A maker of network switches needs a plug-in mains power supply. Two share each switch, so that a technician can change either one while the switch runs. He works at a crowded rack, with one hand and no tools. The unit must not come out while its cord is plugged in, and it must be earthed to the bay. It draws its own cooling air from the switch and blows it out at the front.

The bay is fixed:

- Opening 87 mm wide and 40.6 mm high. Its right wall has a retaining slot, 18 mm high and centred 20 mm above the floor, whose front edge lies 6.5 mm behind the mouth.
- A key 3.5 mm wide hangs 4 mm from the roof, 72 mm from the unit's right side, over the last 10 mm of depth.
- The connector, 187 mm behind the mouth, takes a 1.6 mm card edge 81.5 mm wide, 2 x 32 contacts at 2.54 mm, centred 5.8 mm above the floor.
- The cord enters a C14 inlet at the front. Its plug is up to 23 mm thick.

The maker stamps sheet metal and builds electronics. Its largest press is 160 t, and final assembly is by hand.

| Target | Value |
|---|---|
| Yearly volume | 60,000 |
| Mains | 100-240 V |
| Output | 400 W in all; 12 V ±5%, 33.3 A; standby 12 V, 2.5 A |
| Carry-over after mains failure, full load | 10 ms or more |
| Air temperature rise, full load | 20 K at most |
| Mass | 1.1 kg at most |
| Reach in front of the bay's mouth | 40 mm at most |
| Pull on the grip | 150 N |
| Release by thumb | 5-20 N, 6 mm travel at most |
| Touch safety | a 12 mm finger reaches no blade or live part |
| Creepage, mains to output | 6.4 mm or more |

The designer's answer:

**What fills the front face**

I measure x back from the inlet panel, y from the right side and z up from the underside. The front must hold a mains inlet, a fan, a grip, a lamp and a release, all within 87 mm.

The fan comes first. At 90% efficiency 400 W out means 44 W of heat. I aim for a 15 K rise, inside the 20 K allowed: 44 / (1.2 x 1005 x 15) = 2.4 l/s. A 40 x 40 x 28 fan gives 18 CFM, or 8.5 l/s, in free air, which leaves room for a crowded case. With 1 mm sheet above and below it the unit would be 42 mm high, and the bay passes 40.6. So I open the floor and the cover at the fan, and the case is 40 high like the fan itself.

The inlet stands on its side. Its flange is then 23 wide and runs from y = 8.3 to 31.3. A narrow nose for lamp and handle follows from 31.6 to 41.8, then the fan from 42.8 to 82.8, then the walls, to 86.3. With the inlet lying flat its flange takes 31, and the row grows by 8 mm to about 94.

**Holding on, and letting go**

A pivoted lever with a coil spring would do, but it needs a pin, a spring and hand fitting. I use one spring blade riveted inside the right wall, 0.8 thick and 16 high, with two catches bent out of its edges. They stand 1.9 proud through slots in the wall. Their front faces are square and their backs are ramps, so the bay's edge pushes them in. If the case uses all its 0.7 mm side play, 1.2 mm still engages.

The blade bends ahead of x = 42. A pad moulded on its front end has its centre 62 mm from there. With I = 16 x 0.8³ / 12 = 0.68 mm⁴, the catches sink flush at about 10 N and 5.8 mm of pad travel. The inlet panel's edge stops the blade at about 14 N. The stress is then highest at the first rivet's hole, 66 mm from the thumb: 14.4 x 66 / 1.48 = 640 MPa. At the hole's edge it can double. Annealed strip would take a set, so the blade is 420 stainless, formed soft and then hardened to yield at about 1,400.

The same pad makes the interlock. Its back lies at y = 8.3, and a 23 mm plug centred at 19.8 just touches it. With the plug in, the thumb can't push the pad. A 20 mm plug gives it 1.5 mm, which sinks the catches by only 0.5. One as slim as the inlet's 16.4 mm recess gives 3.3 and, with full side play, leaves about 0.1 engaged. The buyer must name his slimmest plug, or the pad needs a stop of its own.

The handle is a fixed loop of PA6-GF30 whose bar reaches x = -35. At 150 N each leg carries 75 N. The legs sit 5.8 mm above their screws, so the 3 mm feet see 75 x 5.8 / 7.65 = 57 MPa at the screw hole, about half the 110 at which moist glass-filled nylon breaks. One foot is screwed to the nose and the other to an ear of the case's left wall.

If someone pulls without releasing, the bay pushes the catches back toward the rivets, which take 75 N each, or 24 MPa. The push acts outside the blade and so holds it against the wall. If the blade gives, the catches meet the rear ends of their slots after 1 mm.

**The case**

The case is galvanised steel, 1 mm thick, because the snap-in inlet is made for a 1 mm panel. The sheet pieces weigh about 0.4 kg together. At 1.5 mm they would add 0.2 kg and use up the mass limit.

There are three pieces: a base with floor, walls and inlet panel; a cover with top, left skirt and rear grille; and a fan bracket. I would like to fold the bracket out of the base, but it needs a strip some 90 mm long, and the opening under the fan can't yield that. At 60,000 a year all three suit progressive dies. That asks for one thickness, inside radii of 1 mm, reliefs at the tabs, and threads tapped in extruded collars instead of loose nuts. The cover has under 2 m of cut edge with its 52 vents, so about 60 t at 300 MPa shear, well inside the 160 t press. The vents are 4.5 wide, which leaves 1 mm of sheet beside the notch for the bay's key; at 4.8 only 0.85 would stay, less than the sheet's thickness.

Nothing rigid may stand above the cover. Its screws are countersunk and the labels lie in panels sunk 0.3. Only two phosphor-bronze earthing fingers rise, by 1.3 mm, and the bay's roof presses them down to 0.6. Even pressed flat, their 8 mm crown strains by 0.04 / 8 = 0.5%, within the range of spring temper.

**Mains, energy and heat inside**

Carry-over sets the circuit. Without a boost stage, 100 V mains gives a 140 V bus. To bridge 10 ms at 440 W down to 100 V I would need about 920 µF, still rated for 240 V mains. With a boost stage at 390 V, a 270 µF, 450 V capacitor holds 7.4 J down to 312 V, or about 17 ms. A resonant half bridge and a separate standby flyback follow, each with its own transformer.

Both transformers straddle a line across the board at x = 135.5. Mains lies in front of it and output behind, next to the card edge. I ask the board layout for 7 mm free of copper there. The control card stands upright on the mains side to save floor area.

The power devices could be screwed to the case, but 1 mm steel spreads heat poorly and the bay leaves almost no air outside. They go on two extruded 6063 sinks with fins along the air. The long one takes up to 15 W on about 11,100 mm². At 2.4 l/s the air passes it at about 2 m/s, and I estimate a rise of some 60 K, to be tested. The short one takes 10 W on about 5,000 mm², which at the same rate means some 90 K. It must grow unless the devices' temperatures, still to be worked out, allow that.

The sinks are live, and their tops lie 1.6 mm below the sunk panels of the cover. So a 0.4 mm film is stuck under the cover, and a second one lies under the board and up both sides. The second film's rear flap closes the slot under the card, so the air passes over the board.

**Bought parts and assembly**

Fan, guard, inlet, lamp, wound parts, semiconductors, clinched standoffs, screws and rivets are bought.

1. Clinch the standoffs and earth stud, and rivet in the bracket with its lamp.
2. Snap in the wired inlet, rivet in the latch and clamp the earth lug.
3. Screw the devices to the sinks, and solder the board with everything on it.
4. Slide in the liner, then the board, and screw the board down.
5. Drop in the fan; fit guard, foam and handle.
6. Lower the cover, slide it forward against the foam and screw it on.
7. Test and label.

**Against the brief**

| Target | Verdict |
|---|---|
| 60,000 a year | met: dies and moulds for the sheet and plastic pieces |
| Mains range, output | to be tested, with the stability of both voltage loops |
| Carry-over 10 ms | about 17 ms by calculation, near 13 with a capacitor 20% low; to be tested |
| Air rise 20 K | 15 K at 2.4 l/s; flow through the full case to be tested |
| Mass 1.1 kg | about 0.85 kg as drawn; output rectifiers, filters and small parts aren't in the model yet and have 0.25 left |
| Reach 40 mm | met, 35 |
| Pull 150 N | handle holds by calculation; pull against the latch to be tested |
| Release 5-20 N | met by calculation, 10 N flush and 14 N at the stop |
| Release travel 6 mm | not shown: 5.8 by calculation, but catches 0.1 too proud need 6.1, so they must be lowered or held to 1.95; to be measured |
| 12 mm finger | met; the guard's innermost ring is 9.8 open, but over the fan's fixed hub; the other gaps are at most 4.7 at the guard, 4.5 beside the latch, 4.5 x 5 in the grille and 6.5 at the key notch |
| Creepage 6.4 mm | 7 asked of the layout; to be checked on the artwork |
| Earthed to the bay | two fingers press on its roof; resistance to be tested |
| Change while the switch runs | one hand works pad and grip, but the output still needs an ORing switch and a late-mating enable contact |
| Bay, key and card edge | bay, key and card edge fit. The key's notch is 5.5 mm wide, since 3.5 + 2 x 0.7 = 4.9 and the folds scatter; at 4 mm the key would have only 0.25 mm each side, less than the case's 0.7 mm side play, and a case that sits to one side could strike it. Plugging in is still to be tested |

The long travel is the price of a one-piece blade: the pad must stand out in front of the panel, so it sits nearly twice as far from the root as the catches. Catches 2.3 proud would need 7 mm, so they stand 1.9, which takes 7 x 1.9 / 2.3 = 5.8 mm and about 10 N, a travel still to be measured. With full side play only 1.2 mm then engages, or 0.7 if the pad is also pushed against a 20 mm plug, so the pull test must cover both, with the slimmest plug in use. The plug is the other tight spot, since one of the full 23 mm has no clearance to the pad, which must be made thinner.

design.py (build123d, millimetres) builds the pieces and their assembly, and ends with product, the parts list, where each made piece names the folder of its shop programs. Its other words: bodies: what moves as one, the first standing still; joins: how the copies of a body hold; joints: a tree, each at 0 in the pose drawn; flexible: thin and springy; stops: copies that meet at the end of a range; cables: drawn only; order: each copy with the way it comes from, and how far; show: about six seconds of the product at work; set: formed after fitting; part_of: the larger machine; limbs: a latch, tab or flap that bends as part of its piece; yearly: how many are made in a year; spec: the ratings, loads, sizes and flows of such a product; tools: tool points with their payload. Part 1 of 2:

FILE: design.py
"""400 W hot-swap supply for a network switch. The handle end is -x; x = 0 is the face of the inlet panel."""
import math

from build123d import *


# Case
LENGTH, WIDTH, HEIGHT = 186, 86.3, 40  # as high as its fan, so that both pass the bay's mouth
T, R = 1, 1  # sheet, inside radius of its bends
BEND = R + T
ROOF = HEIGHT - T  # underside of the cover
FAR = WIDTH - T  # outside of the base's far wall
LAP = 0.05  # play in a riveted lap
RELIEF = 1.6
COVER_EDGE = T + 0.2
WALL_TABS, TAB_REACH = [(9.6, 31.2), (42, 65.7), (134.5, 172.3)], 10
PANEL_TAB = (12, 30)
NOSE_X, NOSE_Y, WELL_Y = -5.5, 32.5, 41.8  # the nose carries lamp and handle; the fan's well lies beyond it
NOSE_MID, CHEEK_Y = 36.7, 31.6
EDGE_SCREWS = [(x, 5.6) for x in (13.3, 62, 139)]
NOSE_SCREW = (-0.4, NOSE_MID)
SKIRT_Z, SKIRT_SCREWS = 28, [(60, 33), (165, 33)]  # x, z
COLLAR_H = 1.1  # extruded and tapped M3, as high as the sheet gives
SEAT_D, SEAT_DEPTH = 5.9, 0.7  # coined countersinks of the cover screws
RIVET_D, RIVET_HOLE, RIVET_HEAD, LAP_HOLE = 2, 2.1, 3.2, 2.4  # the inner hole of a lap takes up the scatter of the bends
EARS = [(3.2, 10.8), (29.2, 36.5)]  # the inlet panel's ears, riveted inside the latch wall
EAR_RIVETS = [(5, (low + high) / 2) for low, high in EARS]
FLOOR_RIVET, FAR_RIVETS, WELL_RIVETS = (6.5, NOSE_MID), [(29, 9), (29, 21)], [(5.5, 9), (5.5, 23)]
WELL_EAR = (EARS[0][0], 26.8)  # the inlet panel's far ear, riveted to the side of the fan's well
TOOLING_HOLE = (182, 30)
KEY_X, KEY_Y, KEY_W, KEY_EYE = 177.4, 72, 5.5, 6.5  # keying notch, wide enough for the case's side play
VENT, VENT_PITCH, VENTS, VENT_AT = (4.5, 5), (6, 6.3), (13, 4), (42, 24.3)
GRILLE_Z, GRILLE_LIP, GRILLE_WINGS = 8.6, 5, (11.5, 36)  # its wings bear on the ends of the walls
LABEL_T, RATING_LABEL, TEST_LABEL = 0.1, (101, 58.3, 116, 47), (39.4, 24.3, 33, 11.5)  # x, y, length, width
RECESS, RECESS_RIM, RECESS_R = 0.3, 0.4, 1.5  # the labels lie in sunk panels, clear of the bay's roof

# Fan, on the standard 32 mm square of holes
FAN, FAN_DEPTH, FAN_PITCH, FAN_FLANGE, FAN_BOSS = 40, 28, 32, 4, 1.2
FAN_BORE, FAN_HUB, FAN_BLADES = 37.6, 20, 5
FAN_X, FAN_Y, FAN_Z = -5, WELL_Y + R + FAN / 2, HEIGHT / 2
FAN_HOLES = [(FAN_Y + a * FAN_PITCH / 2, FAN_Z + b * FAN_PITCH / 2) for a in (-1, 1) for b in (-1, 1)]
BRACKET_X, BRACKET_TOP, BRACKET_BORE = FAN_X + FAN_DEPTH, HEIGHT - 0.6, 35
LEAD_HOLE, GROMMET_D = (15, 33), 5  # x, z of the fan lead's notch
SEAL_T, SEAL_GAP, SEAL_L, SEAL_H = 4.5, 3.2, 38, 5  # the cover's edge squeezes the foam by 29%
CUTOUT_X, CUTOUT_Y = BRACKET_X + T + SEAL_GAP, (41.5, 83.3)
GUARD_WIRE, GUARD_RINGS, WASHER_T = 1.2, (5.5, 9.5, 13.5), 0.8

# Handle
HANDLE_X, HANDLE_Y, HANDLE_Z = -35, (NOSE_Y, 85), 20.5
HANDLE_W, HANDLE_T, HANDLE_R = 8.5, 5, 15.5
POCKET, RIM, RIB, RIB_PITCH, LEG_RIB = 1.3, 1.2, 1.2, 9, -18.3
FOOT_T, FOOT_Z, FOOT_SCREW_Z, FOOT_HOLE_D = 3, 9.5, 14.7, 3.4
FAR_EAR_X, FAR_EAR_Z = -9.5, (9.3, 27)
FEET = [(NOSE_X, NOSE_MID), (FAR_EAR_X, 80.2)]  # x of the seat, y of the screw
DRAFT = 1.5

# Latch
LATCH_T, LATCH_R, LATCH_H, LATCH_Z, LATCH_END = 0.8, 1.2, 16, HEIGHT / 2, 65
LATCH_ROOT, LATCH_STOP = 42, 6.3  # it bends ahead of the first rivet, until it meets the inlet panel
LATCH_RIVETS = [(45.6, LATCH_Z + 2), (60, LATCH_Z - 2)]
CATCH_X, CATCH_FLAT, CATCH_L, CATCH_OUT = 7, 2.7, 8, 1.9
CATCH_SLOT = (CATCH_L + 2, 3)
JOG_X, TANG_Y = -10.1, 6.4  # the jog is kept short, so that a C13 plug 23 thick passes the pad
TANG_W, TANG_L, TANG_HOLE = 13, 14.5, 3
PAD_X, PAD_L, PAD_H, PAD_T = -11.9, 17, 19, 3.8
STUD_PITCH, STUDS = 1.7, (8, 9)
LATCH_SWING = math.degrees(math.atan((LATCH_STOP - T - LATCH_T) / LATCH_ROOT))

# Earthing fingers
FINGER_X, FINGER_Y = 35, [53.3, 71.3]
FINGER_T, FINGER_W, FINGER_HOOK = 0.08, 4.6, 3
FINGER_R, FINGER_SLOPE = 8, 30  # a round crown, 1.3 high, which springs back even when it is pressed flat
BRIDGE, SLOT_L, SLOT_W = 8.6, 1.7, 5

# IEC 60320 C14 inlet, on its side, and the lamp
INLET_Y, INLET_Z, INLET_CUT, INLET_DEPTH, INLET_TAB = 19.8, HEIGHT / 2, (20, 27.5), 16, 8
INLET_PINS = {"live": (-2, -7), "neutral": (-2, 7), "earth": (2, 0)}
LAMP_Z, LAMP_D = 32.4, 4
EARTH_AT, EARTH_D, EARTH_L = (21.5, 33.5), 4, 8  # a flush-head clinch stud, made for 1 mm sheet and 7.2 from an edge
LUG_T, LUG_REACH, LOCK_T, BOARD_LOCK_T = 0.8, 9, 0.5, 0.4  # the lug and the toothed washers
CLIPS, CLIP_Y, CLIP = [26, 50, 150], 6, (8, 7.5, 6.2)  # under the wall's tabs, for the leads of fan and lamp

# Board; its tongue has the maker's own card edge, 2 x 32 fingers at 2.54
BOARD_X, BOARD_Y, BOARD_Z, BOARD_T = 28, (4.5, 81), 5, 1.6
BOARD_TOP = BOARD_Z + BOARD_T
TONGUE_X, TONGUE_W, CONTACTS, CONTACT_PITCH = (LENGTH + 0.5, 195.5), 81.5, 32, 2.54
TONGUE_Y = ((WIDTH - TONGUE_W) / 2, (WIDTH + TONGUE_W) / 2)
STANDOFFS = [(34, 35), (34, 74), (100.5, 76.5), (88, 17), (176, 27), (176, 74)]
LINER_T, LINER_X, LINER_TOP, FLAP_Y = 0.4, (27, 181), 30, (8, 78)
TOP_LINER_X = (35, KEY_X - KEY_W / 2 - 3)  # it starts ahead of the live sinks and ends short of the bay's key
SINK_Y, SPINE, SINK_H, FIN, FIN_T = 41, 5, 30.5, 6, 1  # the devices lie on the face y = SINK_Y
FIN_TOPS, FOOT_HOLE = (4.5, 7.5, 10.5, 13.5, 18.5, 21.5, 24.5, 27.5, SINK_H), 9
SETBACK, SETBACK_H = 2, 5  # the live sink's foot stands back, 3.3 from the nearest pad
DEVICE_Z, DEVICE_T = 15.5, 3.2  # screw above the board, body under its head
MAINS_SINK = {"from": 41, "to": 94, "feet": [44, 91], "devices": [57, 74, 85.5]}
SWITCH_SINK = {"from": 96, "to": 120, "feet": [108], "devices": [102, 114]}
BARRIER_X = 135.5  # middle of the strip between primary and secondary
CARD_X, CARD_Y, CARD_L, CARD_H = 96, 54.5, 23, 28  # the upright control card; y is its row of pins
CARD_PINS, CARD_PIN, CARD_HEADER = [1.5 + 2 * k for k in (*range(8), 9, 10)], 0.55, (3, 1)  # header: holes above the edge, pins off the face
LEAD = BOARD_T + 1.5  # all leads and terminals are cropped to this before soldering
PINS = {  # x, y, diameter; pin 1 first
    "Bridge rectifier": [(x, 2.5, 1.2) for x in (-7.62, -2.54, 2.54, 7.62)],
    "Power transistor": [(2.54, 2.5, 0.9), (0, 6.3, 0.9), (-2.54, 2.5, 0.9)],
    "Boost diode": [(2.54, 2.5, 0.9), (-2.54, 2.5, 0.9)],
    "Line choke": [(-5, -7.5, 1), (5, -7.5, 1), (-5, 7.5, 1), (5, 7.5, 1)],
    "Boost choke": [(-7, 0, 1.2), (7, 0, 1.2)],
    "Resonant choke": [(5, 0, 1), (-5, 0, 1)],
    "Control card": [(x, 0, CARD_PIN) for x in CARD_PINS],
    "Bulk capacitor": [(0, -5, 1.75), (0, 5, 1.75)],
    "Main transformer": [(-13, -8, 1), (-13, 8, 1)] + [(13, y, 1.8) for y in (-12.5, -8.5, -2, 2, 8.5, 12.5)],
    "Standby transformer": [(-8.5, y, 0.8) for y in (-7.5, -2.5, 4, 7.5)] + [(14.5, y, 1) for y in (-4, 4)],
}
PARTS = {  # reference: piece, x, y
    "D1": ("Bridge rectifier", MAINS_SINK["devices"][0], SINK_Y),
    "Q1": ("Power transistor", MAINS_SINK["devices"][1], SINK_Y),
    "D2": ("Boost diode", MAINS_SINK["devices"][2], SINK_Y),
    "Q3": ("Power transistor", SWITCH_SINK["devices"][0], SINK_Y),
    "Q2": ("Power transistor", SWITCH_SINK["devices"][1], SINK_Y),
    "L1": ("Line choke", 69, 17),
    "L2": ("Boost choke", 52, 69),
    "L3": ("Resonant choke", 109.5, 64.5),
    "C5": ("Bulk capacitor", 82, 65),
    "J6": ("Control card", CARD_X, CARD_Y),
    "T1": ("Main transformer", BARRIER_X, 63.5),
    "T2": ("Standby transformer", BARRIER_X, 17),
}
MAINS_HEADER, MAINS_PITCH, FAN_HEADER, LAMP_HEADER = (33.5, 20), 7.92, (150, 39), (150, 32)
SINK_FEET = [(x, SINK_Y - SETBACK - SPINE / 2) for x in MAINS_SINK["feet"] + SWITCH_SINK["feet"]]

UP = (Align.CENTER, Align.CENTER, Align.MIN)
DOWN = (Align.CENTER, Align.CENTER, Align.MAX)
TO_FRONT, TO_REAR, TO_NEAR, TO_FAR, TO_FLOOR = (0, -90, 0), (0, 90, 0), (90, 0, 0), (-90, 0, 0), (180, 0, 0)  # where z points


def fold(axis, start, end, *corners, t=T, r=R):
    """Bent sheet that runs along an axis; the corners lie on its middle plane."""
    plane = {"x": Plane.YZ.offset(start), "y": Plane.XZ.offset(-end), "z": Plane.XY.offset(start)}[axis]
    with BuildPart() as sheet:
        with BuildSketch(plane):
            with BuildLine():
                FilletPolyline(*corners, radius=r + t / 2)
            trace(line_width=t)
        extrude(amount=end - start, dir=plane.z_dir)
    return sheet.part


def block(x0, x1, y0, y1, z0, z1, mode=Mode.ADD):
    with Locations((x0, y0, z0)):
        Box(x1 - x0, y1 - y0, z1 - z0, align=Align.MIN, mode=mode)


def pierce(d, *places):
    """Holes through one sheet; each place lies on a face of it."""
    with Locations(*places):
        Cylinder(d / 2, 2 * T, mode=Mode.SUBTRACT)


def collars(*places):
    """Extruded M3 holes; z points the way the collar stands."""
    with Locations(*places):
        Cylinder((3 + T) / 2, COLLAR_H, align=UP)
        Cylinder(1.5, 2 * COLLAR_H, mode=Mode.SUBTRACT)


def countersinks(d, hole, *places):
    """Countersinks of 90 degrees; z points out of the sheet."""
    with Locations(*places):
        CounterSinkHole(hole / 2, d / 2, depth=T, counter_sink_angle=90)


def round_corners(part, axis, radius, *spots):
    """Rounds the sheet's corners nearest to the spots."""
    fillet([part.edges().filter_by(axis).sort_by_distance(spot)[0] for spot in spots], radius)


# Where the forms lie in the sheet pieces
BASE_COLLARS = [Location((x, y, ROOF - T), TO_FLOOR) for x, y in EDGE_SCREWS]
BASE_COLLARS += [Location((x, FAR - T, z), TO_NEAR) for x, z in SKIRT_SCREWS]
BASE_COLLARS += [Location((FAR_EAR_X + T, FEET[1][1], FOOT_SCREW_Z), TO_REAR)]
BRACKET_COLLARS = [Location((BRACKET_X + T, y, z), TO_REAR) for y, z in FAN_HOLES]
BRACKET_COLLARS += [Location((NOSE_X + T, NOSE_MID, FOOT_SCREW_Z), TO_REAR), Location((*NOSE_SCREW, ROOF - T), TO_FLOOR)]
COVER_SEATS = [Location((x, y, HEIGHT)) for x, y in EDGE_SCREWS + [NOSE_SCREW]]
COVER_SEATS += [Location((x, WIDTH, z), TO_FAR) for x, z in SKIRT_SCREWS]
LATCH_SEATS = [Location((x, 0, z), TO_NEAR) for x, z in LATCH_RIVETS]
EAR_SEATS = [Location((x, 0, z), TO_NEAR) for x, z in EAR_RIVETS]
BRACKET_SEATS = [Location((*FLOOR_RIVET, 0), TO_FLOOR)] + [Location((x, FAR, z), TO_FAR) for x, z in FAR_RIVETS]
WELL_SEATS = [Location((x, WELL_Y, z), TO_FAR) for x, z in WELL_RIVETS]
SEAT_HOLE = SEAT_D - 2 * SEAT_DEPTH
RECESSES = [(x, y, length + 2 * RECESS_RIM, width + 2 * RECESS_RIM) for x, y, length, width in (RATING_LABEL, TEST_LABEL)]


def make_base():
    m, notch = T / 2, ROOF - BEND - 0.5
    with BuildPart() as base:
        # floor and walls; the floor is open under the fan
        add(fold("x", BRACKET_X, LENGTH, (m, HEIGHT), (m, m), (FAR - m, m), (FAR - m, ROOF - R)))
        add(fold("x", BEND, BRACKET_X, (m, HEIGHT), (m, m), (WELL_Y, m)))
        block(0, BEND, 0, T, BEND + 0.5, HEIGHT)
        for x0, x1 in WALL_TABS:
            block(x0 - RELIEF, x1 + RELIEF, 0, T, notch, HEIGHT, Mode.SUBTRACT)
            add(fold("x", x0, x1, (m, notch), (m, ROOF - m), (TAB_REACH, ROOF - m)))
            round_corners(base, Axis.Z, 1.5, (x0, TAB_REACH, ROOF - m), (x1, TAB_REACH, ROOF - m))
        # the far wall runs on beside the fan, to the handle's ear
        block(NOSE_X, BRACKET_X, FAR - T, FAR, BEND + 1.5, ROOF - R)
        block(BRACKET_X - RELIEF, BRACKET_X, FAR - T, FAR, BEND, BEND + 1.5, Mode.SUBTRACT)
        add(fold("z", *FAR_EAR_Z, (NOSE_X, FAR - m), (FAR_EAR_X + m, FAR - m), (FAR_EAR_X + m, FEET[1][1] - 3)))
        block(LENGTH - T - 0.1, LENGTH, 0, FAR, GRILLE_WINGS[0] - 0.5, GRILLE_WINGS[1] + 0.5, Mode.SUBTRACT)
        # inlet panel, with its top tab and an ear on each side
        add(fold("y", T + BEND + 0.5, PANEL_TAB[1], (BEND + 1, m), (m, m), (m, EARS[0][0])))
        block(0, T, T + LAP + BEND, CHEEK_Y + T, EARS[0][0], notch)
        block(0, T, T + BEND + 1, PANEL_TAB[0] - RELIEF, notch, ROOF)
        add(fold("y", *PANEL_TAB, (m, notch), (m, ROOF - m), (7, ROOF - m)))
        add(fold("z", *WELL_EAR, (m, CHEEK_Y), (m, WELL_Y - T - LAP - m), (9, WELL_Y - T - LAP - m)))
        for low, high in EARS:
            add(fold("z", low, high, (8.5, T + LAP + m), (m, T + LAP + m), (m, LATCH_STOP)))
        block(0, T, T, LATCH_STOP, EARS[0][1], EARS[1][0], Mode.SUBTRACT)
        with BuildSketch(Plane.YZ):
            with Locations((INLET_Y, INLET_Z)):
                RectangleRounded(*INLET_CUT, 2)
        extrude(amount=T, mode=Mode.SUBTRACT)
        # slots for the catches
        with BuildSketch(Plane.XZ):
            with Locations((CATCH_X + CATCH_L / 2, LATCH_Z)), GridLocations(1, LATCH_H - LATCH_T - LATCH_R, 1, 2):
                RectangleRounded(*CATCH_SLOT, 0.5)
        extrude(amount=-T, mode=Mode.SUBTRACT)
        collars(*BASE_COLLARS)
        countersinks(RIVET_HEAD, RIVET_HOLE, *LATCH_SEATS, *EAR_SEATS, *BRACKET_SEATS)
        pierce(LAP_HOLE, *[seat * Pos(Z=-2 * T - LAP / 2) for seat in EAR_SEATS + WELL_SEATS])
        pierce(2.5, Location((TOOLING_HOLE[0], 0, TOOLING_HOLE[1]), TO_NEAR))
        pierce(4.2, *STANDOFFS)
        pierce(EARTH_D, EARTH_AT)
    return base.part


def make_fan_bracket():
    """The nose, the side of the fan's well and the fan's seat, in one strip."""
    m, low, high = T / 2, T + BEND + 1.2, ROOF - BEND - 1.2
    face, side, flange = NOSE_X + m, WELL_Y - m, FAR - T - LAP - m
    cheek = [(-0.3, CHEEK_Y + m), (face, CHEEK_Y + m)]
    with BuildPart() as bracket:
        add(fold("z", low, high, *cheek, (face, side), (BRACKET_X + m, side), (BRACKET_X + m, flange), (33, flange)))
        add(fold("z", high, ROOF, *cheek, (face, WELL_Y - BEND - 1)))
        block(BRACKET_X, BRACKET_X + T, WELL_Y + R + 0.5, flange - BEND, T, BRACKET_TOP)
        # flanges above and below carry the handle's pull into cover and floor
        add(fold("x", NOSE_X + BEND + 0.1, NOSE_SCREW[0] + 4, (side, high), (side, ROOF - m), (NOSE_Y + T, ROOF - m)))
        add(fold("x", BEND, FLOOR_RIVET[0] + 4, (side, low), (side, T + m), (NOSE_Y + T, T + m)))
        block(NOSE_SCREW[0] + 4 + RELIEF, BRACKET_X - R - 0.5, WELL_Y - T, WELL_Y, high, ROOF)
        block(FLOOR_RIVET[0] + 4 + RELIEF, BRACKET_X - R - 0.5, WELL_Y - T, WELL_Y, T + 0.2, low)
        # the fan's lead drops into a notch, whose neck keeps the grommet
        pierce(GROMMET_D, Location((LEAD_HOLE[0], WELL_Y, LEAD_HOLE[1]), TO_NEAR))
        block(LEAD_HOLE[0] - 2, LEAD_HOLE[0] + 2, WELL_Y - T, WELL_Y, LEAD_HOLE[1], ROOF, Mode.SUBTRACT)
        pierce(BRACKET_BORE, Location((BRACKET_X, FAN_Y, FAN_Z), TO_REAR))
        pierce(LAMP_D + 0.1, Location((NOSE_X, NOSE_MID, LAMP_Z), TO_REAR))
        pierce(LAP_HOLE, *[seat * Pos(Z=-2 * T) for seat in BRACKET_SEATS])
        countersinks(RIVET_HEAD, RIVET_HOLE, *WELL_SEATS)
        collars(*BRACKET_COLLARS)
    return bracket.part


def make_cover():
    m, front = T / 2, NOSE_X + T
    with BuildPart() as cover:
        with BuildSketch(Plane.XY.offset(ROOF)):
            Polygon((0, COVER_EDGE), (LENGTH - BEND, COVER_EDGE), (LENGTH - BEND, CUTOUT_Y[1]), (CUTOUT_X, CUTOUT_Y[1]),
                    (CUTOUT_X, CUTOUT_Y[0]), (front, CUTOUT_Y[0]), (front, NOSE_Y + 0.4), (COVER_EDGE, NOSE_Y + 0.4),
                    (COVER_EDGE, PANEL_TAB[0] - RELIEF), (0, PANEL_TAB[0] - RELIEF), align=None)
        extrude(amount=T)
        round_corners(cover, Axis.Z, 1, (front, CUTOUT_Y[0], ROOF), (front, NOSE_Y, ROOF))
        add(fold("x", front, LENGTH - BEND - 1, (CUTOUT_Y[1], ROOF + m), (WIDTH - m, ROOF + m), (WIDTH - m, SKIRT_Z)))
        # the grille, with a stiff lip below; the keying notch runs down into one of its vents
        add(fold("y", COVER_EDGE, CUTOUT_Y[1], (LENGTH - BEND - 1, ROOF + m), (LENGTH - m, ROOF + m), (LENGTH - m, GRILLE_WINGS[1])))
        block(LENGTH - T, LENGTH, 0, FAR, *GRILLE_WINGS)
        add(fold("y", *BOARD_Y, (LENGTH - m, GRILLE_WINGS[0]), (LENGTH - m, GRILLE_Z + m), (LENGTH - GRILLE_LIP, GRILLE_Z + m)))
        with BuildSketch(Plane.YZ.offset(LENGTH - T)):
            with Locations(VENT_AT), GridLocations(*VENT_PITCH, *VENTS):
                RectangleRounded(*VENT, 0.5)
        extrude(amount=T, mode=Mode.SUBTRACT)
        block(KEY_X, LENGTH, KEY_Y - KEY_W / 2, KEY_Y + KEY_W / 2, GRILLE_WINGS[1] - 1, HEIGHT, Mode.SUBTRACT)
        with BuildSketch(Plane.XY.offset(ROOF)):
            with Locations((KEY_X, KEY_Y)):
                SlotOverall(KEY_EYE, KEY_W, rotation=90)
            with Locations(*[(FINGER_X, y) for y in FINGER_Y]), GridLocations(BRIDGE + SLOT_L, 1, 2, 1):
                Rectangle(SLOT_L, SLOT_W)
        extrude(amount=T, mode=Mode.SUBTRACT)
        for face, mode in ((ROOF, Mode.ADD), (HEIGHT, Mode.SUBTRACT)):
            for x, y, length, width in RECESSES:
                with BuildSketch(Plane.XY.offset(face - RECESS)), Locations((x, y)):
                    RectangleRounded(length, width, RECESS_R)
                extrude(amount=RECESS, taper=-45, mode=mode)
        countersinks(SEAT_D, SEAT_HOLE, *COVER_SEATS)
    return cover.part

def make_latch():
    m, y = LATCH_T / 2, T + LATCH_T / 2
    low, high = LATCH_Z - LATCH_H / 2, LATCH_Z + LATCH_H / 2
    with BuildPart() as latch:
        add(fold("z", low, high, (PAD_X + 0.1, TANG_Y), (JOG_X, TANG_Y), (JOG_X, y), (LATCH_END, y), t=LATCH_T, r=LATCH_R))
        round_corners(latch, Axis.Y, 2, (LATCH_END, y, low), (LATCH_END, y, high))
        add(PAD_AT * tang())
        # two catches, bent out from the edges: a square face to the front, a ramp to the rear
        for edge, way in ((low, 1), (high, -1)):
            root = edge + way * (LATCH_T + LATCH_R + 0.5)
            block(CATCH_X - 1.2, CATCH_X + CATCH_L + 1.2, T, T + LATCH_T, *sorted((edge, root)), Mode.SUBTRACT)
            add(fold("x", CATCH_X, CATCH_X + CATCH_L, (y, root), (y, edge + way * m), (-CATCH_OUT, edge + way * m), t=LATCH_T, r=LATCH_R))
        with BuildSketch(Plane.XY.offset(low)):
            Polygon((CATCH_X + CATCH_FLAT, -CATCH_OUT), (CATCH_X + CATCH_L, -CATCH_OUT), (CATCH_X + CATCH_L, 0.2), align=None)
        extrude(amount=LATCH_H, mode=Mode.SUBTRACT)
        pierce(RIVET_HOLE, *[seat * Pos(Z=-T) for seat in LATCH_SEATS])
    return latch.part

def tang():
    """The latch's end inside the pad; the plastic keys through its two holes."""
    with BuildPart() as end:
        with BuildSketch():
            Polygon((0.1, TANG_W / 2), (-TANG_L, TANG_W / 2), (-TANG_L, -TANG_W / 2), (0.1, -TANG_W / 2), align=None)
            with Locations((-TANG_L / 2, 0)), GridLocations(1, TANG_W / 2, 1, 2):
                Circle(TANG_HOLE / 2, mode=Mode.SUBTRACT)
        extrude(amount=LATCH_T / 2, both=True)
    return end.part


def make_pad():
    """Moulded over the tang, which enters at its origin; the studded face is +z."""
    with BuildPart() as pad:
        with BuildSketch():
            with Locations((-PAD_L / 2, 0)):
                RectangleRounded(PAD_L, PAD_H, 2)
        extrude(amount=PAD_T / 2, both=True, taper=DRAFT)
        fillet(pad.edges().group_by(Axis.Z)[0] + pad.edges().group_by(Axis.Z)[-1], 1)
        with Locations((-PAD_L / 2, 0, PAD_T / 2)), GridLocations(STUD_PITCH, STUD_PITCH, *STUDS):
            Cone(0.55, 0.3, 0.35, align=UP)
        add(tang(), mode=Mode.SUBTRACT)
    return pad.part


def handle_outline(inset):
    """The loop in plan, drawn in from its edges."""
    y, span = sum(HANDLE_Y) / 2, HANDLE_Y[1] - HANDLE_Y[0]
    with BuildSketch() as loop:
        with Locations((0, y)):
            RectangleRounded(-2 * (HANDLE_X + inset), span - 2 * inset, HANDLE_R - inset)
            inner = HANDLE_W - inset
            RectangleRounded(-2 * (HANDLE_X + inner), span - 2 * inner, HANDLE_R - inner, mode=Mode.SUBTRACT)
        for (seat, _), side in zip(FEET, (Align.MAX, Align.MIN)):
            with Locations((seat - (FOOT_T + 0.6 if inset else 0), y)):
                Rectangle(span, span, align=(Align.MIN, side), mode=Mode.SUBTRACT)
    return loop.sketch


def make_handle():
    y, corner = sum(HANDLE_Y) / 2, HANDLE_X + HANDLE_R
    parting = Plane.XY.offset(HANDLE_Z)
    with BuildPart() as handle:
        with BuildSketch(parting):
            add(handle_outline(0))
        extrude(amount=HANDLE_T / 2, both=True, taper=DRAFT)
        fillet(handle.edges().group_by(Axis.Z)[0] + handle.edges().group_by(Axis.Z)[-1], 0.5)
        # pockets between ribs, above and below
        with BuildSketch(parting.offset(HANDLE_T / 2 - POCKET), parting.offset(-HANDLE_T / 2)):
            add(handle_outline(RIM))
            with Locations((HANDLE_X, y)), GridLocations(1, RIB_PITCH, 1, 3):
                Rectangle(2 * HANDLE_W, RIB, mode=Mode.SUBTRACT)
            with Locations(Location((corner, HANDLE_Y[0] + HANDLE_R), 225), Location((corner, HANDLE_Y[1] - HANDLE_R), 135),
                           Location((LEG_RIB, HANDLE_Y[0] + HANDLE_R), 270)):
                Rectangle(HANDLE_R, RIB, align=(Align.MIN, Align.CENTER), mode=Mode.SUBTRACT)
        extrude(amount=POCKET, dir=(0, 0, 1), mode=Mode.SUBTRACT)
        # a foot hangs under each leg
        for (seat, screw), leg in zip(FEET, (HANDLE_Y[0], HANDLE_Y[1] - HANDLE_W)):
            with BuildSketch(parting):
                with Locations((seat, leg)):
                    Rectangle(FOOT_T + 0.1, HANDLE_W, align=(Align.MAX, Align.MIN))
            extrude(amount=FOOT_Z - HANDLE_Z, taper=0.6)
            with Locations(Location((seat, screw, FOOT_SCREW_Z), TO_FRONT)):
                Cylinder(FOOT_HOLE_D / 2, FOOT_T + 0.2, align=UP, mode=Mode.SUBTRACT)
    return handle.part


def make_finger(clinched=True):
    """An arch over the bridge between two slots; its ends are clinched under it. The origin lies on the cover."""
    slope, m = math.radians(FINGER_SLOPE), FINGER_T / 2
    leg, under, ridge = BRIDGE / 2 + 0.3, -T - m, BRIDGE / 2 * math.tan(slope) + m / math.cos(slope)
    end = [(leg, under), (leg - FINGER_HOOK, under)] if clinched else [(leg, under - FINGER_HOOK + FINGER_T)]
    half = [(leg, ridge - leg * math.tan(slope)), *end]
    bends = [2 * FINGER_T + m] * len(end)
    with BuildPart() as finger:
        with BuildSketch(Plane.XZ):
            with BuildLine():
                FilletPolyline(*[(-x, z) for x, z in half[::-1]], (0, ridge), *half, radius=[*bends, FINGER_R + m, *bends])
            trace(line_width=FINGER_T)
        extrude(amount=FINGER_W / 2, both=True)
    return finger.part


def make_seal():
    """Closes the gap between bracket and cover; z is its thickness."""
    with BuildPart() as seal:
        with BuildSketch():
            with Locations((0, HEIGHT - 0.1 - FAN_Z - SEAL_H / 2)):
                RectangleRounded(SEAL_L, SEAL_H, 0.8)
            with Locations((0, FAN_PITCH / 2 - 2)), GridLocations(FAN_PITCH, 1, 2, 1):
                SlotCenterToCenter(4, 4.1, rotation=90, mode=Mode.SUBTRACT)
        extrude(amount=SEAL_T)
    return seal.part


def make_label(x, y, length, width):
    with BuildPart() as label:
        with BuildSketch():
            with Locations((x, y)):
                RectangleRounded(length, width, RECESS_R)
        extrude(amount=LABEL_T)
    return label.part


def make_liner():
    """Under the board and up both sides; the far side reaches the cover, which keeps it down. The rear flap turns the air over the board."""
    near, far, floor = BOARD_Y[0] - 0.8, BOARD_Y[1] + 0.6, T + LINER_T / 2
    with BuildPart() as liner:
        add(fold("x", *LINER_X, (near, LINER_TOP), (near, floor), (far, floor), (far, ROOF - RECESS - LINER_T - 0.1), t=LINER_T))
        add(fold("y", *FLAP_Y, (LINER_X[1], floor), (LINER_X[1] + 2, floor), (LINER_X[1] + 2, BOARD_Z - 0.2), t=LINER_T))
        pierce(4.8, *[(x, y, T) for x, y in STANDOFFS])
    return liner.part


def make_top_liner():
    with BuildPart() as liner:
        with BuildSketch():
            with Locations((TOP_LINER_X[0], TAB_REACH + 1)):
                RectangleRounded(TOP_LINER_X[1] - TOP_LINER_X[0], BOARD_Y[1] - TAB_REACH, 1, align=Align.MIN)
            with Locations((FINGER_X, FINGER_Y[0] - SLOT_W)):  # room for the fingers' hooks
                RectangleRounded(BRIDGE + 2 * SLOT_L + 2, WIDTH, 1, align=(Align.CENTER, Align.MIN), mode=Mode.SUBTRACT)
        extrude(amount=LINER_T)
    return liner.part


BOARD_OUTLINE = [(BOARD_X, BOARD_Y[0]), (TONGUE_X[0], BOARD_Y[0]), (TONGUE_X[0], TONGUE_Y[0]), (TONGUE_X[1], TONGUE_Y[0]),
                 (TONGUE_X[1], TONGUE_Y[1]), (TONGUE_X[0], TONGUE_Y[1]), (TONGUE_X[0], BOARD_Y[1]), (BOARD_X, BOARD_Y[1])]
BOARD_R, LEAD_PLAY = 1, 0.25


def make_board():
    with BuildPart() as board:
        with BuildSketch() as outline:
            Polygon(*BOARD_OUTLINE, align=None)
            fillet(outline.vertices(), BOARD_R)
            with Locations(*STANDOFFS, *SINK_FEET):
                Circle(1.6, mode=Mode.SUBTRACT)
            for piece, x, y in PARTS.values():
                for u, v, d in PINS[piece]:
                    with Locations((x + u, y + v)):
                        Circle((d + LEAD_PLAY) / 2, mode=Mode.SUBTRACT)
        extrude(amount=BOARD_T)
    return board.part


def make_card():
    with BuildPart() as card:
        with BuildSketch():
            RectangleRounded(CARD_L, CARD_H, BOARD_R, align=Align.MIN)
            with Locations(*[(x, CARD_HEADER[0]) for x in CARD_PINS]):
                Circle((CARD_PIN + LEAD_PLAY) / 2, mode=Mode.SUBTRACT)
        extrude(amount=BOARD_T)
    return card.part


def sink_section():
    """Across y and z; the devices' face is y = 0."""
    with BuildSketch() as section:
        with Locations((0, SETBACK_H)):
            Rectangle(SPINE, SINK_H - SETBACK_H, align=(Align.MAX, Align.MIN))
        with Locations((-SETBACK, 0)):
            Rectangle(SPINE, FIN_TOPS[2], align=(Align.MAX, Align.MIN))
        with Locations(*[(-SPINE, z) for z in FIN_TOPS]):
            Rectangle(FIN, FIN_T, align=Align.MAX)
        with Locations(*[(0, z) for z in FIN_TOPS[-4:]]):
            Rectangle(FIN, FIN_T, align=(Align.MIN, Align.MAX))
        fillet(section.vertices(), 0.4)
    return section.sketch


def make_sink(sink):
    with BuildPart() as part:
        with BuildSketch(Plane.YZ.offset(sink["from"])):
            add(sink_section())
        extrude(amount=sink["to"] - sink["from"])
        with Locations(*[Location((x, 0, DEVICE_Z), TO_FAR) for x in sink["devices"]]):
            Hole(1.5, SPINE)
        with Locations(*[Location((x, -SETBACK - SPINE / 2, 0), TO_FLOOR) for x in sink["feet"]]):
            Hole(1.5, FOOT_HOLE)
    return part.part


# Bought parts
def leads(piece, height):
    for x, y, d in PINS[piece]:
        with Locations((x, y, -LEAD)):
            Cylinder(d / 2, LEAD + height, align=UP)


def make_device(piece, width, thick):
    """An insulated package that stands on its leads, its back at y = 0."""
    with BuildPart() as device:
        block(-width / 2, width / 2, 0, DEVICE_T, 3.5, DEVICE_Z + 3.4)
        block(-width / 2, width / 2, 0, thick, 3.5, DEVICE_Z - 3.3)
        with Locations(Location((0, DEVICE_T, DEVICE_Z), TO_FAR)):
            Hole(1.6)
        leads(piece, 4)
        for x, y, d in PINS[piece]:
            if y > thick:  # the drain is formed forward, for creepage
                block(x - d / 2, x + d / 2, thick / 2, y + d / 2, 3.6, 4.1)
    return device.part


def make_choke(piece, outer, width, turn):
    """A wound ring, upright on its header."""
    with BuildPart() as choke:
        with Locations(Rot(0, 0, turn)):
            Box(0.85 * outer, width, 1.5, align=UP)
        with BuildPart(mode=Mode.PRIVATE) as ring:
            Cylinder(outer / 2, width - 1)
            Hole(outer / 6)
            fillet(ring.edges().filter_by(GeomType.CIRCLE), outer / 8)
        add(Rot(0, 0, turn) * Location((0, 0, outer / 2 + 1), TO_NEAR) * ring.part)
        leads(piece, 1)
    return choke.part


def make_transformer(piece, length, width, height):
    """A PQ core on an upright bobbin, with a row of pins on each side."""
    primary, secondary = PINS[piece][0][0], PINS[piece][-1][0]
    with BuildPart() as transformer:
        block(primary - 2, secondary + 2, -length / 2 + 0.5, length / 2 - 0.5, 0, 2.5)
        block(-width / 2, width / 2, -length / 2, length / 2, 2.5, 2.5 + height)
        block(-width / 2, width / 2, -0.42 * length, 0.42 * length, 6, height - 1, Mode.SUBTRACT)
        with Locations((0, 0, 6)):
            Cylinder(0.41 * length, height - 7, align=UP)
        leads(piece, 1)
    return transformer.part


def make_capacitor():
    with BuildPart() as capacitor:
        Cylinder(15, 25, align=UP)
        fillet(capacitor.edges().filter_by(GeomType.CIRCLE), 1)
        with Locations((0, 0, 25)):
            Hole(12, 0.3)
        leads("Bulk capacitor", 1)
    return capacitor.part


def make_fan_frame():
    """The outlet face, with the struts, lies on z = 0."""
    post = (FAN - FAN_PITCH) / 2 - 0.4
    with BuildPart() as frame:
        with BuildSketch(Plane.XY, Plane.XY.offset(FAN_DEPTH - FAN_FLANGE)):
            RectangleRounded(FAN, FAN, post)
        extrude(amount=FAN_FLANGE)
        with BuildSketch():
            Circle(FAN / 2 + 0.9)
            Rectangle(FAN, FAN, mode=Mode.INTERSECT)
            with PolarLocations(FAN_PITCH / math.sqrt(2) - 2, 4, 45):
                Rectangle(4, 4)
        extrude(amount=FAN_DEPTH)
        with Locations((0, 0, -FAN_BOSS)), GridLocations(FAN_PITCH, FAN_PITCH, 2, 2):
            Cylinder(post, FAN_DEPTH + FAN_BOSS, align=UP)
            Cylinder(1.7, FAN_DEPTH + FAN_BOSS, align=UP, mode=Mode.SUBTRACT)
        Cylinder(FAN_BORE / 2, FAN_DEPTH, align=UP, mode=Mode.SUBTRACT)
        Cylinder(FAN_HUB / 2, 3, align=UP)
        with PolarLocations(FAN_BORE / 4 + 0.4, 4, 45):
            Box(FAN_BORE / 2, 1.6, 3, align=UP)
    return frame.part


def make_fan_rotor():
    low, high = 3.4, FAN_DEPTH - 1
    with BuildPart() as rotor:
        with Locations((0, 0, low)):
            Cylinder(FAN_HUB / 2, high - low, align=UP)
        fillet(rotor.edges().group_by(Axis.Z)[-1], 2)
        with BuildSketch(mode=Mode.PRIVATE) as root:
            with Locations((FAN_HUB / 2 - 1, 0)):
                Rectangle((FAN_BORE - FAN_HUB) / 2 + 0.4, 1.4, align=(Align.MIN, Align.CENTER))
        blade = Solid.extrude_linear_with_rotation(root.sketch.face(), (0, 0, 0), (0, 0, high - low - 6), 65)
        with Locations((0, 0, low + 3)), PolarLocations(0, FAN_BLADES):
            add(blade)
    return rotor.part


def make_guard():
    """The eyes lie on z = 0; the rings hang between the fan's bosses."""
    wire, eye, reach = GUARD_WIRE / 2, 2.5, FAN_PITCH / math.sqrt(2)
    with BuildPart() as guard:
        with Locations((0, 0, wire)):
            with PolarLocations(GUARD_RINGS[0] - 1.5, 4, 45):
                Cylinder(wire - 0.05, reach - eye - GUARD_RINGS[0] + 1.5, rotation=(0, 90, 180), align=UP)
            with GridLocations(FAN_PITCH, FAN_PITCH, 2, 2):
                Torus(eye, wire)
        with Locations((0, 0, 0.3 - wire)):
            for ring in GUARD_RINGS:
                Torus(ring, wire)
    return guard.part


def make_inlet():
    """The flange's back lies on z = 0; the earth pin is the longer one, toward +y."""
    wide, high = INLET_CUT[1], INLET_CUT[0]
    with BuildPart() as inlet:
        with BuildSketch():
            RectangleRounded(31, 23, 2)
        extrude(amount=3)
        fillet(inlet.edges().group_by(Axis.Z)[-1], 0.5)
        with BuildSketch():
            RectangleRounded(wide - 0.4, high - 0.4, 2.3)
        extrude(amount=-INLET_DEPTH)
        with BuildSketch(Plane.XY.offset(3)):
            Polygon((-12.2, -8.2), (12.2, -8.2), (12.2, 3.3), (7.3, 8.2), (-7.3, 8.2), (-12.2, 3.3), align=None)
        extrude(amount=-17.5, mode=Mode.SUBTRACT)
        for name, (v, u) in INLET_PINS.items():
            with Locations((u, v, -INLET_DEPTH)):
                Box(2, 4, 18.5 if name == "earth" else 15.5, align=UP)
                Box(0.8, 4.8, INLET_TAB, align=DOWN)
        with BuildSketch(Plane.XZ):
            Polygon((wide / 2 - 0.5, -T - 7), (wide / 2 + 0.7, -T - 0.05), (wide / 2 - 0.5, -T - 0.05), align=None)
            mirror(about=Plane.YZ)
        extrude(amount=4, both=True)
    return inlet.part


def make_lamp():
    """Its flange lies behind the sheet, on z = 0; a sleeve covers its legs."""
    with BuildPart() as lamp:
        Cylinder(LAMP_D / 2, 5.6, align=UP)
        fillet(lamp.edges().group_by(Axis.Z)[-1], 1.9)
        Cylinder(LAMP_D / 2 + 0.4, 1, align=DOWN)
        Cylinder(1.8, 7, align=DOWN)
    return lamp.part


def make_grommet():
    with BuildPart() as grommet:
        Cylinder(GROMMET_D / 2 + 1, T + 2)
        Cylinder(GROMMET_D / 2 + 1, T, mode=Mode.SUBTRACT)
        Cylinder(GROMMET_D / 2, T)
        Hole(1.5)
    return grommet.part


def cross_recess(top, size):
    with BuildSketch(Plane.XY.offset(top)) as cross:
        Rectangle(size, size / 4)
        Rectangle(size / 4, size)
    with BuildPart() as recess:
        extrude(cross.sketch, amount=-size / 2)
        with Locations((0, 0, top)):
            Cone(size / 6, size / 2, size / 2, align=DOWN, mode=Mode.INTERSECT)
    return recess.part


def make_pan_screw(length):
    d, head, high = 3, 5.6, 2.4  # ISO 7045 M3
    with BuildPart() as screw:
        Cylinder(head / 2, high, align=UP)
        fillet(screw.edges().group_by(Axis.Z)[-1], 0.55 * high)
        Cylinder(d / 2, length, align=DOWN)
        chamfer(screw.edges().group_by(Axis.Z)[0], 0.35)
        add(cross_recess(high, d), mode=Mode.SUBTRACT)
    return screw.part


def make_cover_screw():
    """M3 x 4 with an undercut countersunk head; z = 0 is the sheet's face."""
    with BuildPart() as screw:
        with BuildSketch(Plane.XZ):
            Polygon((0, 0), (0, -4), (1.2, -4), (1.5, -3.7), (1.5, -0.9), (SEAT_D / 2 - 0.9, -0.9), (2.75, 2.75 - SEAT_D / 2), (2.75, 0), align=None)
        revolve()
        add(cross_recess(0, 3), mode=Mode.SUBTRACT)
    return screw.part


def make_rivet(grip):
    """Countersunk and semi-tubular, as set."""
    r, head = RIVET_D / 2, RIVET_HEAD / 2
    with BuildPart() as rivet:
        with BuildSketch(Plane.XZ):
            Polygon((0, 0), (0, -grip), (0.6, -grip), (0.9, -grip - 0.5), (head, -grip - 0.5), (head, -grip), (r, -grip), (r, r - head), (head, 0), align=None)
        revolve()
    return rivet.part


def make_ring(outer, bore, height):
    with BuildPart() as ring:
        Cylinder(outer / 2, height, align=UP)
        Hole(bore / 2)
    return ring.part


def make_stud():
    with BuildPart() as stud:
        Cylinder(EARTH_D / 2, EARTH_L, align=UP)
        chamfer(stud.edges().group_by(Axis.Z)[-1], 0.45)
    return stud.part


def make_nut():
    with BuildPart() as nut:  # ISO 4032 M4
        with BuildSketch():
            RegularPolygon(3.5, 6, major_radius=False)
        extrude(amount=3.2)
        Hole(EARTH_D / 2)
    return nut.part


def make_clip():
    """Its adhesive face lies on z = 0; the leads are pushed in from +y."""
    length, width, height = CLIP
    with BuildPart() as clip:
        Box(*CLIP, align=DOWN)
        block(-length / 2, length / 2, 0.8 - width / 2, width / 2 - 0.8, 0.8 - height, -1, Mode.SUBTRACT)
        block(-length / 2, length / 2, 0, width / 2, -2.5, -1, Mode.SUBTRACT)
    return clip.part


def make_lug():
    with BuildPart() as lug:
        Cylinder(3.8, LUG_T, align=UP)
        block(0, LUG_REACH, -1.6, 1.6, 0, LUG_T)
        with Locations(Location((LUG_REACH, 0, 1.7), TO_FRONT)):
            Cylinder(1.6, 4.5, align=UP)
        Hole(2.15)
    return lug.part


FAN_AT = Location((FAN_X, FAN_Y, FAN_Z), TO_REAR)
GUARD_X = FAN_X - FAN_BOSS
PAD_AT = Location((PAD_X, TANG_Y, LATCH_Z), TO_NEAR)
INLET_AT = Location((0, INLET_Y, INLET_Z), TO_FRONT)
LUG_Z = T + LOCK_T

if __name__ == "__main__":
    def on_board(piece):
        return [Pos(x, y, BOARD_TOP) for name, x, y in PARTS.values() if name == piece]

    short_screw, cover_screw = make_pan_screw(6), make_cover_screw()
    assembly = Compound(children=[
        Location() * make_base(),  # Base-1
        Location() * make_cover(),  # Cover-1
        Location() * make_fan_bracket(),  # Fan bracket-1
        Location() * make_latch(),  # Latch-1
        PAD_AT * make_pad(),  # Thumb pad-1
        Location() * make_handle(),  # Handle-1
        *[Pos(FINGER_X, y, HEIGHT) * make_finger() for y in FINGER_Y],  # Earthing finger
        Location(Plane.YZ.offset(BRACKET_X + T)) * Pos(FAN_Y, FAN_Z) * make_seal(),  # Fan seal-1
        Pos(Z=HEIGHT - RECESS) * make_label(*RATING_LABEL),  # Rating label-1
        Pos(Z=HEIGHT - RECESS) * make_label(*TEST_LABEL),  # Test label-1
        Location() * make_liner(),  # Liner-1
        Pos(Z=ROOF - RECESS - LINER_T) * make_top_liner(),  # Top liner-1
        Pos(Z=BOARD_Z) * make_board(),  # Main board-1
        Location((CARD_X, CARD_Y + CARD_HEADER[1] + BOARD_T, BOARD_TOP), TO_NEAR) * make_card(),  # Control card-1
        Pos(0, SINK_Y, BOARD_TOP) * make_sink(MAINS_SINK),  # Long heat sink-1
        Pos(0, SINK_Y, BOARD_TOP) * make_sink(SWITCH_SINK),  # Short heat sink-1
        *[at * make_device("Bridge rectifier", 22, 3.5) for at in on_board("Bridge rectifier")],  # Bridge rectifier
        *[at * make_device("Power transistor", 10.2, 4.7) for at in on_board("Power transistor")],  # Power transistor
        *[at * make_device("Boost diode", 10.2, 4.7) for at in on_board("Boost diode")],  # Boost diode
        *[at * make_choke("Line choke", 22, 14, 90) for at in on_board("Line choke")],  # Line choke
        *[at * make_choke("Boost choke", 27, 16, 0) for at in on_board("Boost choke")],  # Boost choke
        *[at * make_choke("Resonant choke", 18, 9, 0) for at in on_board("Resonant choke")],  # Resonant choke

        *[at * make_capacitor() for at in on_board("Bulk capacitor")],  # Bulk capacitor
        *[at * make_transformer("Main transformer", 32, 22, 25) for at in on_board("Main transformer")],  # Main transformer
        *[at * make_transformer("Standby transformer", 21, 14, 20) for at in on_board("Standby transformer")],  # Standby transformer
        FAN_AT * make_fan_frame(),  # Fan frame-1
        FAN_AT * make_fan_rotor(),  # Fan rotor-1
        Location((GUARD_X, FAN_Y, FAN_Z), TO_FRONT) * make_guard(),  # Fan guard-1
        *[Location((GUARD_X - GUARD_WIRE, y, z), TO_FRONT) * make_ring(7, 3.2, WASHER_T) for y, z in FAN_HOLES],  # Fan washer
        *[Location((GUARD_X - GUARD_WIRE - WASHER_T, y, z), TO_FRONT) * make_pan_screw(35) for y, z in FAN_HOLES],  # Fan screw, thread lock
        INLET_AT * make_inlet(),  # Mains inlet-1
        Location((NOSE_X + T, NOSE_MID, LAMP_Z), TO_FRONT) * make_lamp(),  # Status lamp-1
        Location((LEAD_HOLE[0], WELL_Y - T / 2, LEAD_HOLE[1]), TO_NEAR) * make_grommet(),  # Grommet-1

        *[seat * cover_screw for seat in COVER_SEATS],  # Cover screw
        *[Location((x - FOOT_T, y, FOOT_SCREW_Z), TO_FRONT) * short_screw for x, y in FEET],  # Handle screw, thread lock
        *[seat * make_rivet(T + LATCH_T) for seat in LATCH_SEATS],  # Latch rivet
        *[seat * make_rivet(2 * T + LAP / 2) for seat in EAR_SEATS + BRACKET_SEATS + WELL_SEATS],  # Case rivet
        *[Pos(x, y) * make_ring(4.2, 3, BOARD_Z) for x, y in STANDOFFS],  # Standoff
        *[Pos(x, y, BOARD_TOP) * make_ring(6, 3.2, BOARD_LOCK_T) for x, y in STANDOFFS],  # Board washer
        *[Pos(x, y, BOARD_TOP + BOARD_LOCK_T) * short_screw for x, y in STANDOFFS],  # Board screw
        *[Location((x, y, BOARD_Z), TO_FLOOR) * make_pan_screw(8) for x, y in SINK_FEET],  # Sink screw
        *[Location((x, SINK_Y + DEVICE_T, BOARD_TOP + DEVICE_Z), TO_FAR) * make_pan_screw(8) for x in MAINS_SINK["devices"] + SWITCH_SINK["devices"]],  # Device screw
        Pos(*EARTH_AT) * make_stud(),  # Earth stud-1
        Location((*EARTH_AT, LUG_Z), -90) * make_lug(),  # Earth lug-1
        *[Pos(*EARTH_AT, z) * make_ring(8, 4.3, LOCK_T) for z in (T, LUG_Z + LUG_T)],  # Toothed washer
        Pos(*EARTH_AT, LUG_Z + LUG_T + LOCK_T) * make_nut(),  # Earth nut-1
        *[Pos(x, CLIP_Y, ROOF - T) * make_clip() for x in CLIPS],  # Lead clip
    ])


def copies(piece, count, first=1):
    return [f"{piece}-{k}" for k in range(first, first + count)]


def put(names, way, travel):
    return {"put": names, "from": way, "travel": travel}


def thread(start, end, male=True, d=3):
    return [{"male": male, "d": d, "pitch": 0.5, "from": start, "to": end}]


def wire(d, finish, *points):
    return {"d": d, "finish": finish, "through": [["case", list(at), list(way)] for at, way in points]}


def inlet_tab(name):
    return (INLET_DEPTH + INLET_TAB, INLET_Y + INLET_PINS[name][0], INLET_Z + INLET_PINS[name][1])


def mains_pin(side):
    return (MAINS_HEADER[0], MAINS_HEADER[1] + side * MAINS_PITCH / 2, BOARD_TOP + 9)


def clipped(y):
    return [((x, CLIP_Y + y, ROOF - T - CLIP[2] + 2.2), X) for x in (CLIPS[0] - 4, *CLIPS[1:], CLIPS[-1] + 4)]


X, Y, Z, BACK_X, BACK_Y, BACK_Z = [1, 0, 0], [0, 1, 0], [0, 0, 1], [-1, 0, 0], [0, -1, 0], [0, 0, -1]
STEEL = {"material": "galvanised steel DX51D", "finish": "zinc steel"}
FAN_NAME = "axial fan 40 x 40 x 28, 12 V 4.8 W, 13000 rpm, 18 CFM 220 Pa, four leads"
HEAVY_PARTS = ["Line choke-1", "Boost choke-1", "Resonant choke-1", "Bulk capacitor-1", "Main transformer-1", "Standby transformer-1"]
DEVICES = ["Bridge rectifier-1", "Power transistor-1", "Boost diode-1", "Power transistor-2", "Power transistor-3"]

product = {
    "name": "400 W hot-swap power supply for a network switch",
    "yearly": 60000,
    "part_of": "network switch",
    "pieces": {
        "Base": {"folder": "base", **STEEL},
        "Cover": {"folder": "cover", **STEEL},
        "Fan bracket": {"folder": "fan_bracket", **STEEL},
        "Latch": {"folder": "latch", "material": "stainless steel 420", "finish": "stainless steel"},  # formed soft, then hardened
        "Thumb pad": {"folder": "thumb_pad", "material": "PC-ABS V0", "finish": "#8e3450 plastic"},
        "Handle": {"folder": "handle", "material": "PA6-GF30 V0", "finish": "black plastic"},
        "Earthing finger": {"folder": "earthing_finger", "material": "phosphor bronze", "finish": "#d9b06a phosphor bronze", "flexible": True, "set": True},
        "Fan seal": {"folder": "fan_seal", "material": "foam", "finish": "#f6ecec foam"},
        "Rating label": {"folder": "rating_label", "material": "PET", "finish": "#f3eef5 plastic"},
        "Test label": {"folder": "test_label", "material": "PET", "finish": "white plastic"},
        "Liner": {"folder": "liner", "material": "PP V0", "finish": "white plastic"},
        "Top liner": {"folder": "top_liner", "material": "PC V0", "finish": "white plastic"},
        "Main board": {"folder": "main_board", "material": "FR4", "finish": "green plastic"},
        "Control card": {"folder": "control_card", "material": "FR4", "finish": "green plastic"},
        "Long heat sink": {"folder": "long_heat_sink", "material": "aluminium 6063-T6", "finish": "aluminium"},
        "Short heat sink": {"folder": "short_heat_sink", "material": "aluminium 6063-T6", "finish": "aluminium"},
        "Bridge rectifier": {"bought": "bridge rectifier GBU8J, 600 V 8 A, loses 8 W at most", "material": "epoxy", "finish": "black plastic", "grams": 4},
        "Power transistor": {"bought": "MOSFET 650 V 99 mohm, insulated TO-220F, loses 5 W at most", "material": "epoxy", "finish": "black plastic", "grams": 2},
        "Boost diode": {"bought": "SiC diode 600 V 6 A, insulated TO-220F, loses 2 W", "material": "epoxy", "finish": "black plastic", "grams": 2},
        "Line choke": {"bought": "common-mode choke 2 x 5 mH, 6 A", "material": "copper on ferrite", "finish": "copper", "grams": 20},
        "Boost choke": {"bought": "powder-core choke 600 uH, 7 A", "material": "copper on iron powder", "finish": "copper", "grams": 45},
        "Resonant choke": {"bought": "litz-wound choke 47 uH, 4 A", "material": "copper on ferrite", "finish": "copper", "grams": 10},
        "Bulk capacitor": {"bought": "snap-in electrolytic capacitor 270 uF 450 V, 30 x 25, 105 C, short terminals", "material": "aluminium", "finish": "#3a2a24 plastic", "grams": 28},
        "Main transformer": {"bought": "ferrite transformer PQ32/25, 16:1:1, 250 uH, 100 kHz, reinforced insulation, taped core, tested at 3 kV", "material": "ferrite and copper", "finish": "#d8c24a plastic", "grams": 85},
        "Standby transformer": {"bought": "ferrite flyback transformer PQ20/20, 54:6:9, 650 uH, 132 kHz, 12.5 V 3.5 A and 18 V bias, reinforced insulation, "
                                          "triple-insulated secondary, taped core, tested at 3 kV", "material": "ferrite and copper", "finish": "#d8c24a plastic", "grams": 24},
        "Fan frame": {"bought": FAN_NAME, "material": "PBT-GF30 V0", "finish": "black plastic", "grams": 30},
        "Fan rotor": {"bought": FAN_NAME, "material": "PBT-GF30 V0", "finish": "black plastic", "grams": 16},
        "Fan guard": {"bought": "wire finger guard for a 40 mm fan", "material": "steel", "finish": "chrome", "grams": 3},
        "Fan washer": {"bought": "nylon washer 3.2 x 7 x 0.8", "material": "PA6", "finish": "black plastic"},
        "Fan screw, thread lock": {"bought": "ISO7045 M3x35", "finish": "zinc steel"},
        "Mains inlet": {"bought": "IEC appliance inlet C14, 10 A 250 V, snap-in, 1 mm panel, solder tabs", "material": "PA6 V0", "finish": "black plastic", "grams": 11},
        "Status lamp": {"bought": "green LED 4 mm, 2 V 10 mA, with two sleeved leads", "material": "epoxy", "finish": "#3f8f3a clear", "grams": 0.5},
        "Grommet": {"bought": "slit grommet for a 5 mm hole in 1 mm sheet, 3 mm bore", "material": "rubber", "finish": "black rubber"},
        "Cover screw": {"bought": "countersunk screw M3 x 4, undercut head, cross recess", "material": "steel", "finish": "nickel", "threads": thread([0, 0, -0.9], [0, 0, -4])},
        "Handle screw, thread lock": {"bought": "ISO7045 M3x6", "finish": "zinc steel"},
        "Latch rivet": {"bought": "countersunk semi-tubular rivet 2 x 3, grips 1.8", "set": True, "material": "steel", "finish": "zinc steel"},
        "Case rivet": {"bought": "countersunk semi-tubular rivet 2 x 3.2, grips 2", "set": True, "material": "steel", "finish": "zinc steel"},
        "Standoff": {"bought": "STANDOFF M3x5", "finish": "zinc steel"},
        "Board washer": {"bought": "toothed lock washer DIN 6797 M3", "material": "spring steel", "finish": "zinc steel"},
        "Board screw": {"bought": "ISO7045 M3x6", "finish": "zinc steel"},
        "Sink screw": {"bought": "ISO7045 M3x8", "finish": "zinc steel"},
        "Device screw": {"bought": "ISO7045 M3x8", "finish": "zinc steel"},
        "Earth stud": {"bought": "STUD M4x8", "finish": "zinc steel"},
        "Earth lug": {"bought": "crimp ring terminal M4, bare, 1 mm2", "material": "copper", "finish": "tin"},
        "Toothed washer": {"bought": "toothed lock washer DIN 6797 M4", "material": "spring steel", "finish": "zinc steel"},
        "Earth nut": {"bought": "ISO4032 M4", "finish": "zinc steel"},
        "Lead clip": {"bought": "self-adhesive wire clip 8 x 7.5 x 6", "material": "PA6 V0", "finish": "white plastic"},
    },
    "bodies": {"case": ["Base-1"], "rotor": ["Fan rotor-1"]},
    "joins": [
        *[[standoff, "Base-1", "press"] for standoff in copies("Standoff", len(STANDOFFS)) + ["Earth stud-1"]],  # clinched: the floor flows into a groove
        ["Thumb pad-1", "Latch-1", "overmould"],
        ["Mains inlet-1", "Base-1", "snap"],
        ["Status lamp-1", "Fan bracket-1", "glue"],
        *[[finger, "Cover-1", "stake"] for finger in copies("Earthing finger", 2)],  # the ends are folded under, and slide as the bay flattens the arch
        *[[film, "Cover-1", "glue"] for film in ("Rating label-1", "Test label-1", "Top liner-1")],
        ["Fan seal-1", "Fan bracket-1", "glue"],
        *[[clip, "Base-1", "glue"] for clip in copies("Lead clip", len(CLIPS))],
        *[[part, "Main board-1", "solder"] for part in HEAVY_PARTS + DEVICES + ["Control card-1"]],
        *[[part, "Main board-1", "glue"] for part in ("Main transformer-1", "Boost choke-1", "Bulk capacitor-1")],  # silicone, against shaking
    ],
    "joints": [{"name": "fan", "type": "hinge", "on": "case", "moves": "rotor", "at": [FAN_X, FAN_Y, FAN_Z], "axis": X}],
    # the blade bends in a curve, so the catches sink 2.8 where this hinge gives 3.4
    "limbs": [{"name": "latch", "of": "Latch-1", "box": [[PAD_X - PAD_L, -CATCH_OUT - 1, 0], [LATCH_ROOT, TANG_Y + PAD_T, HEIGHT]],
               "at": [LATCH_ROOT, T + LATCH_T / 2, LATCH_Z], "axis": BACK_Z, "range": [0, LATCH_SWING], "with": ["Thumb pad-1"]}],
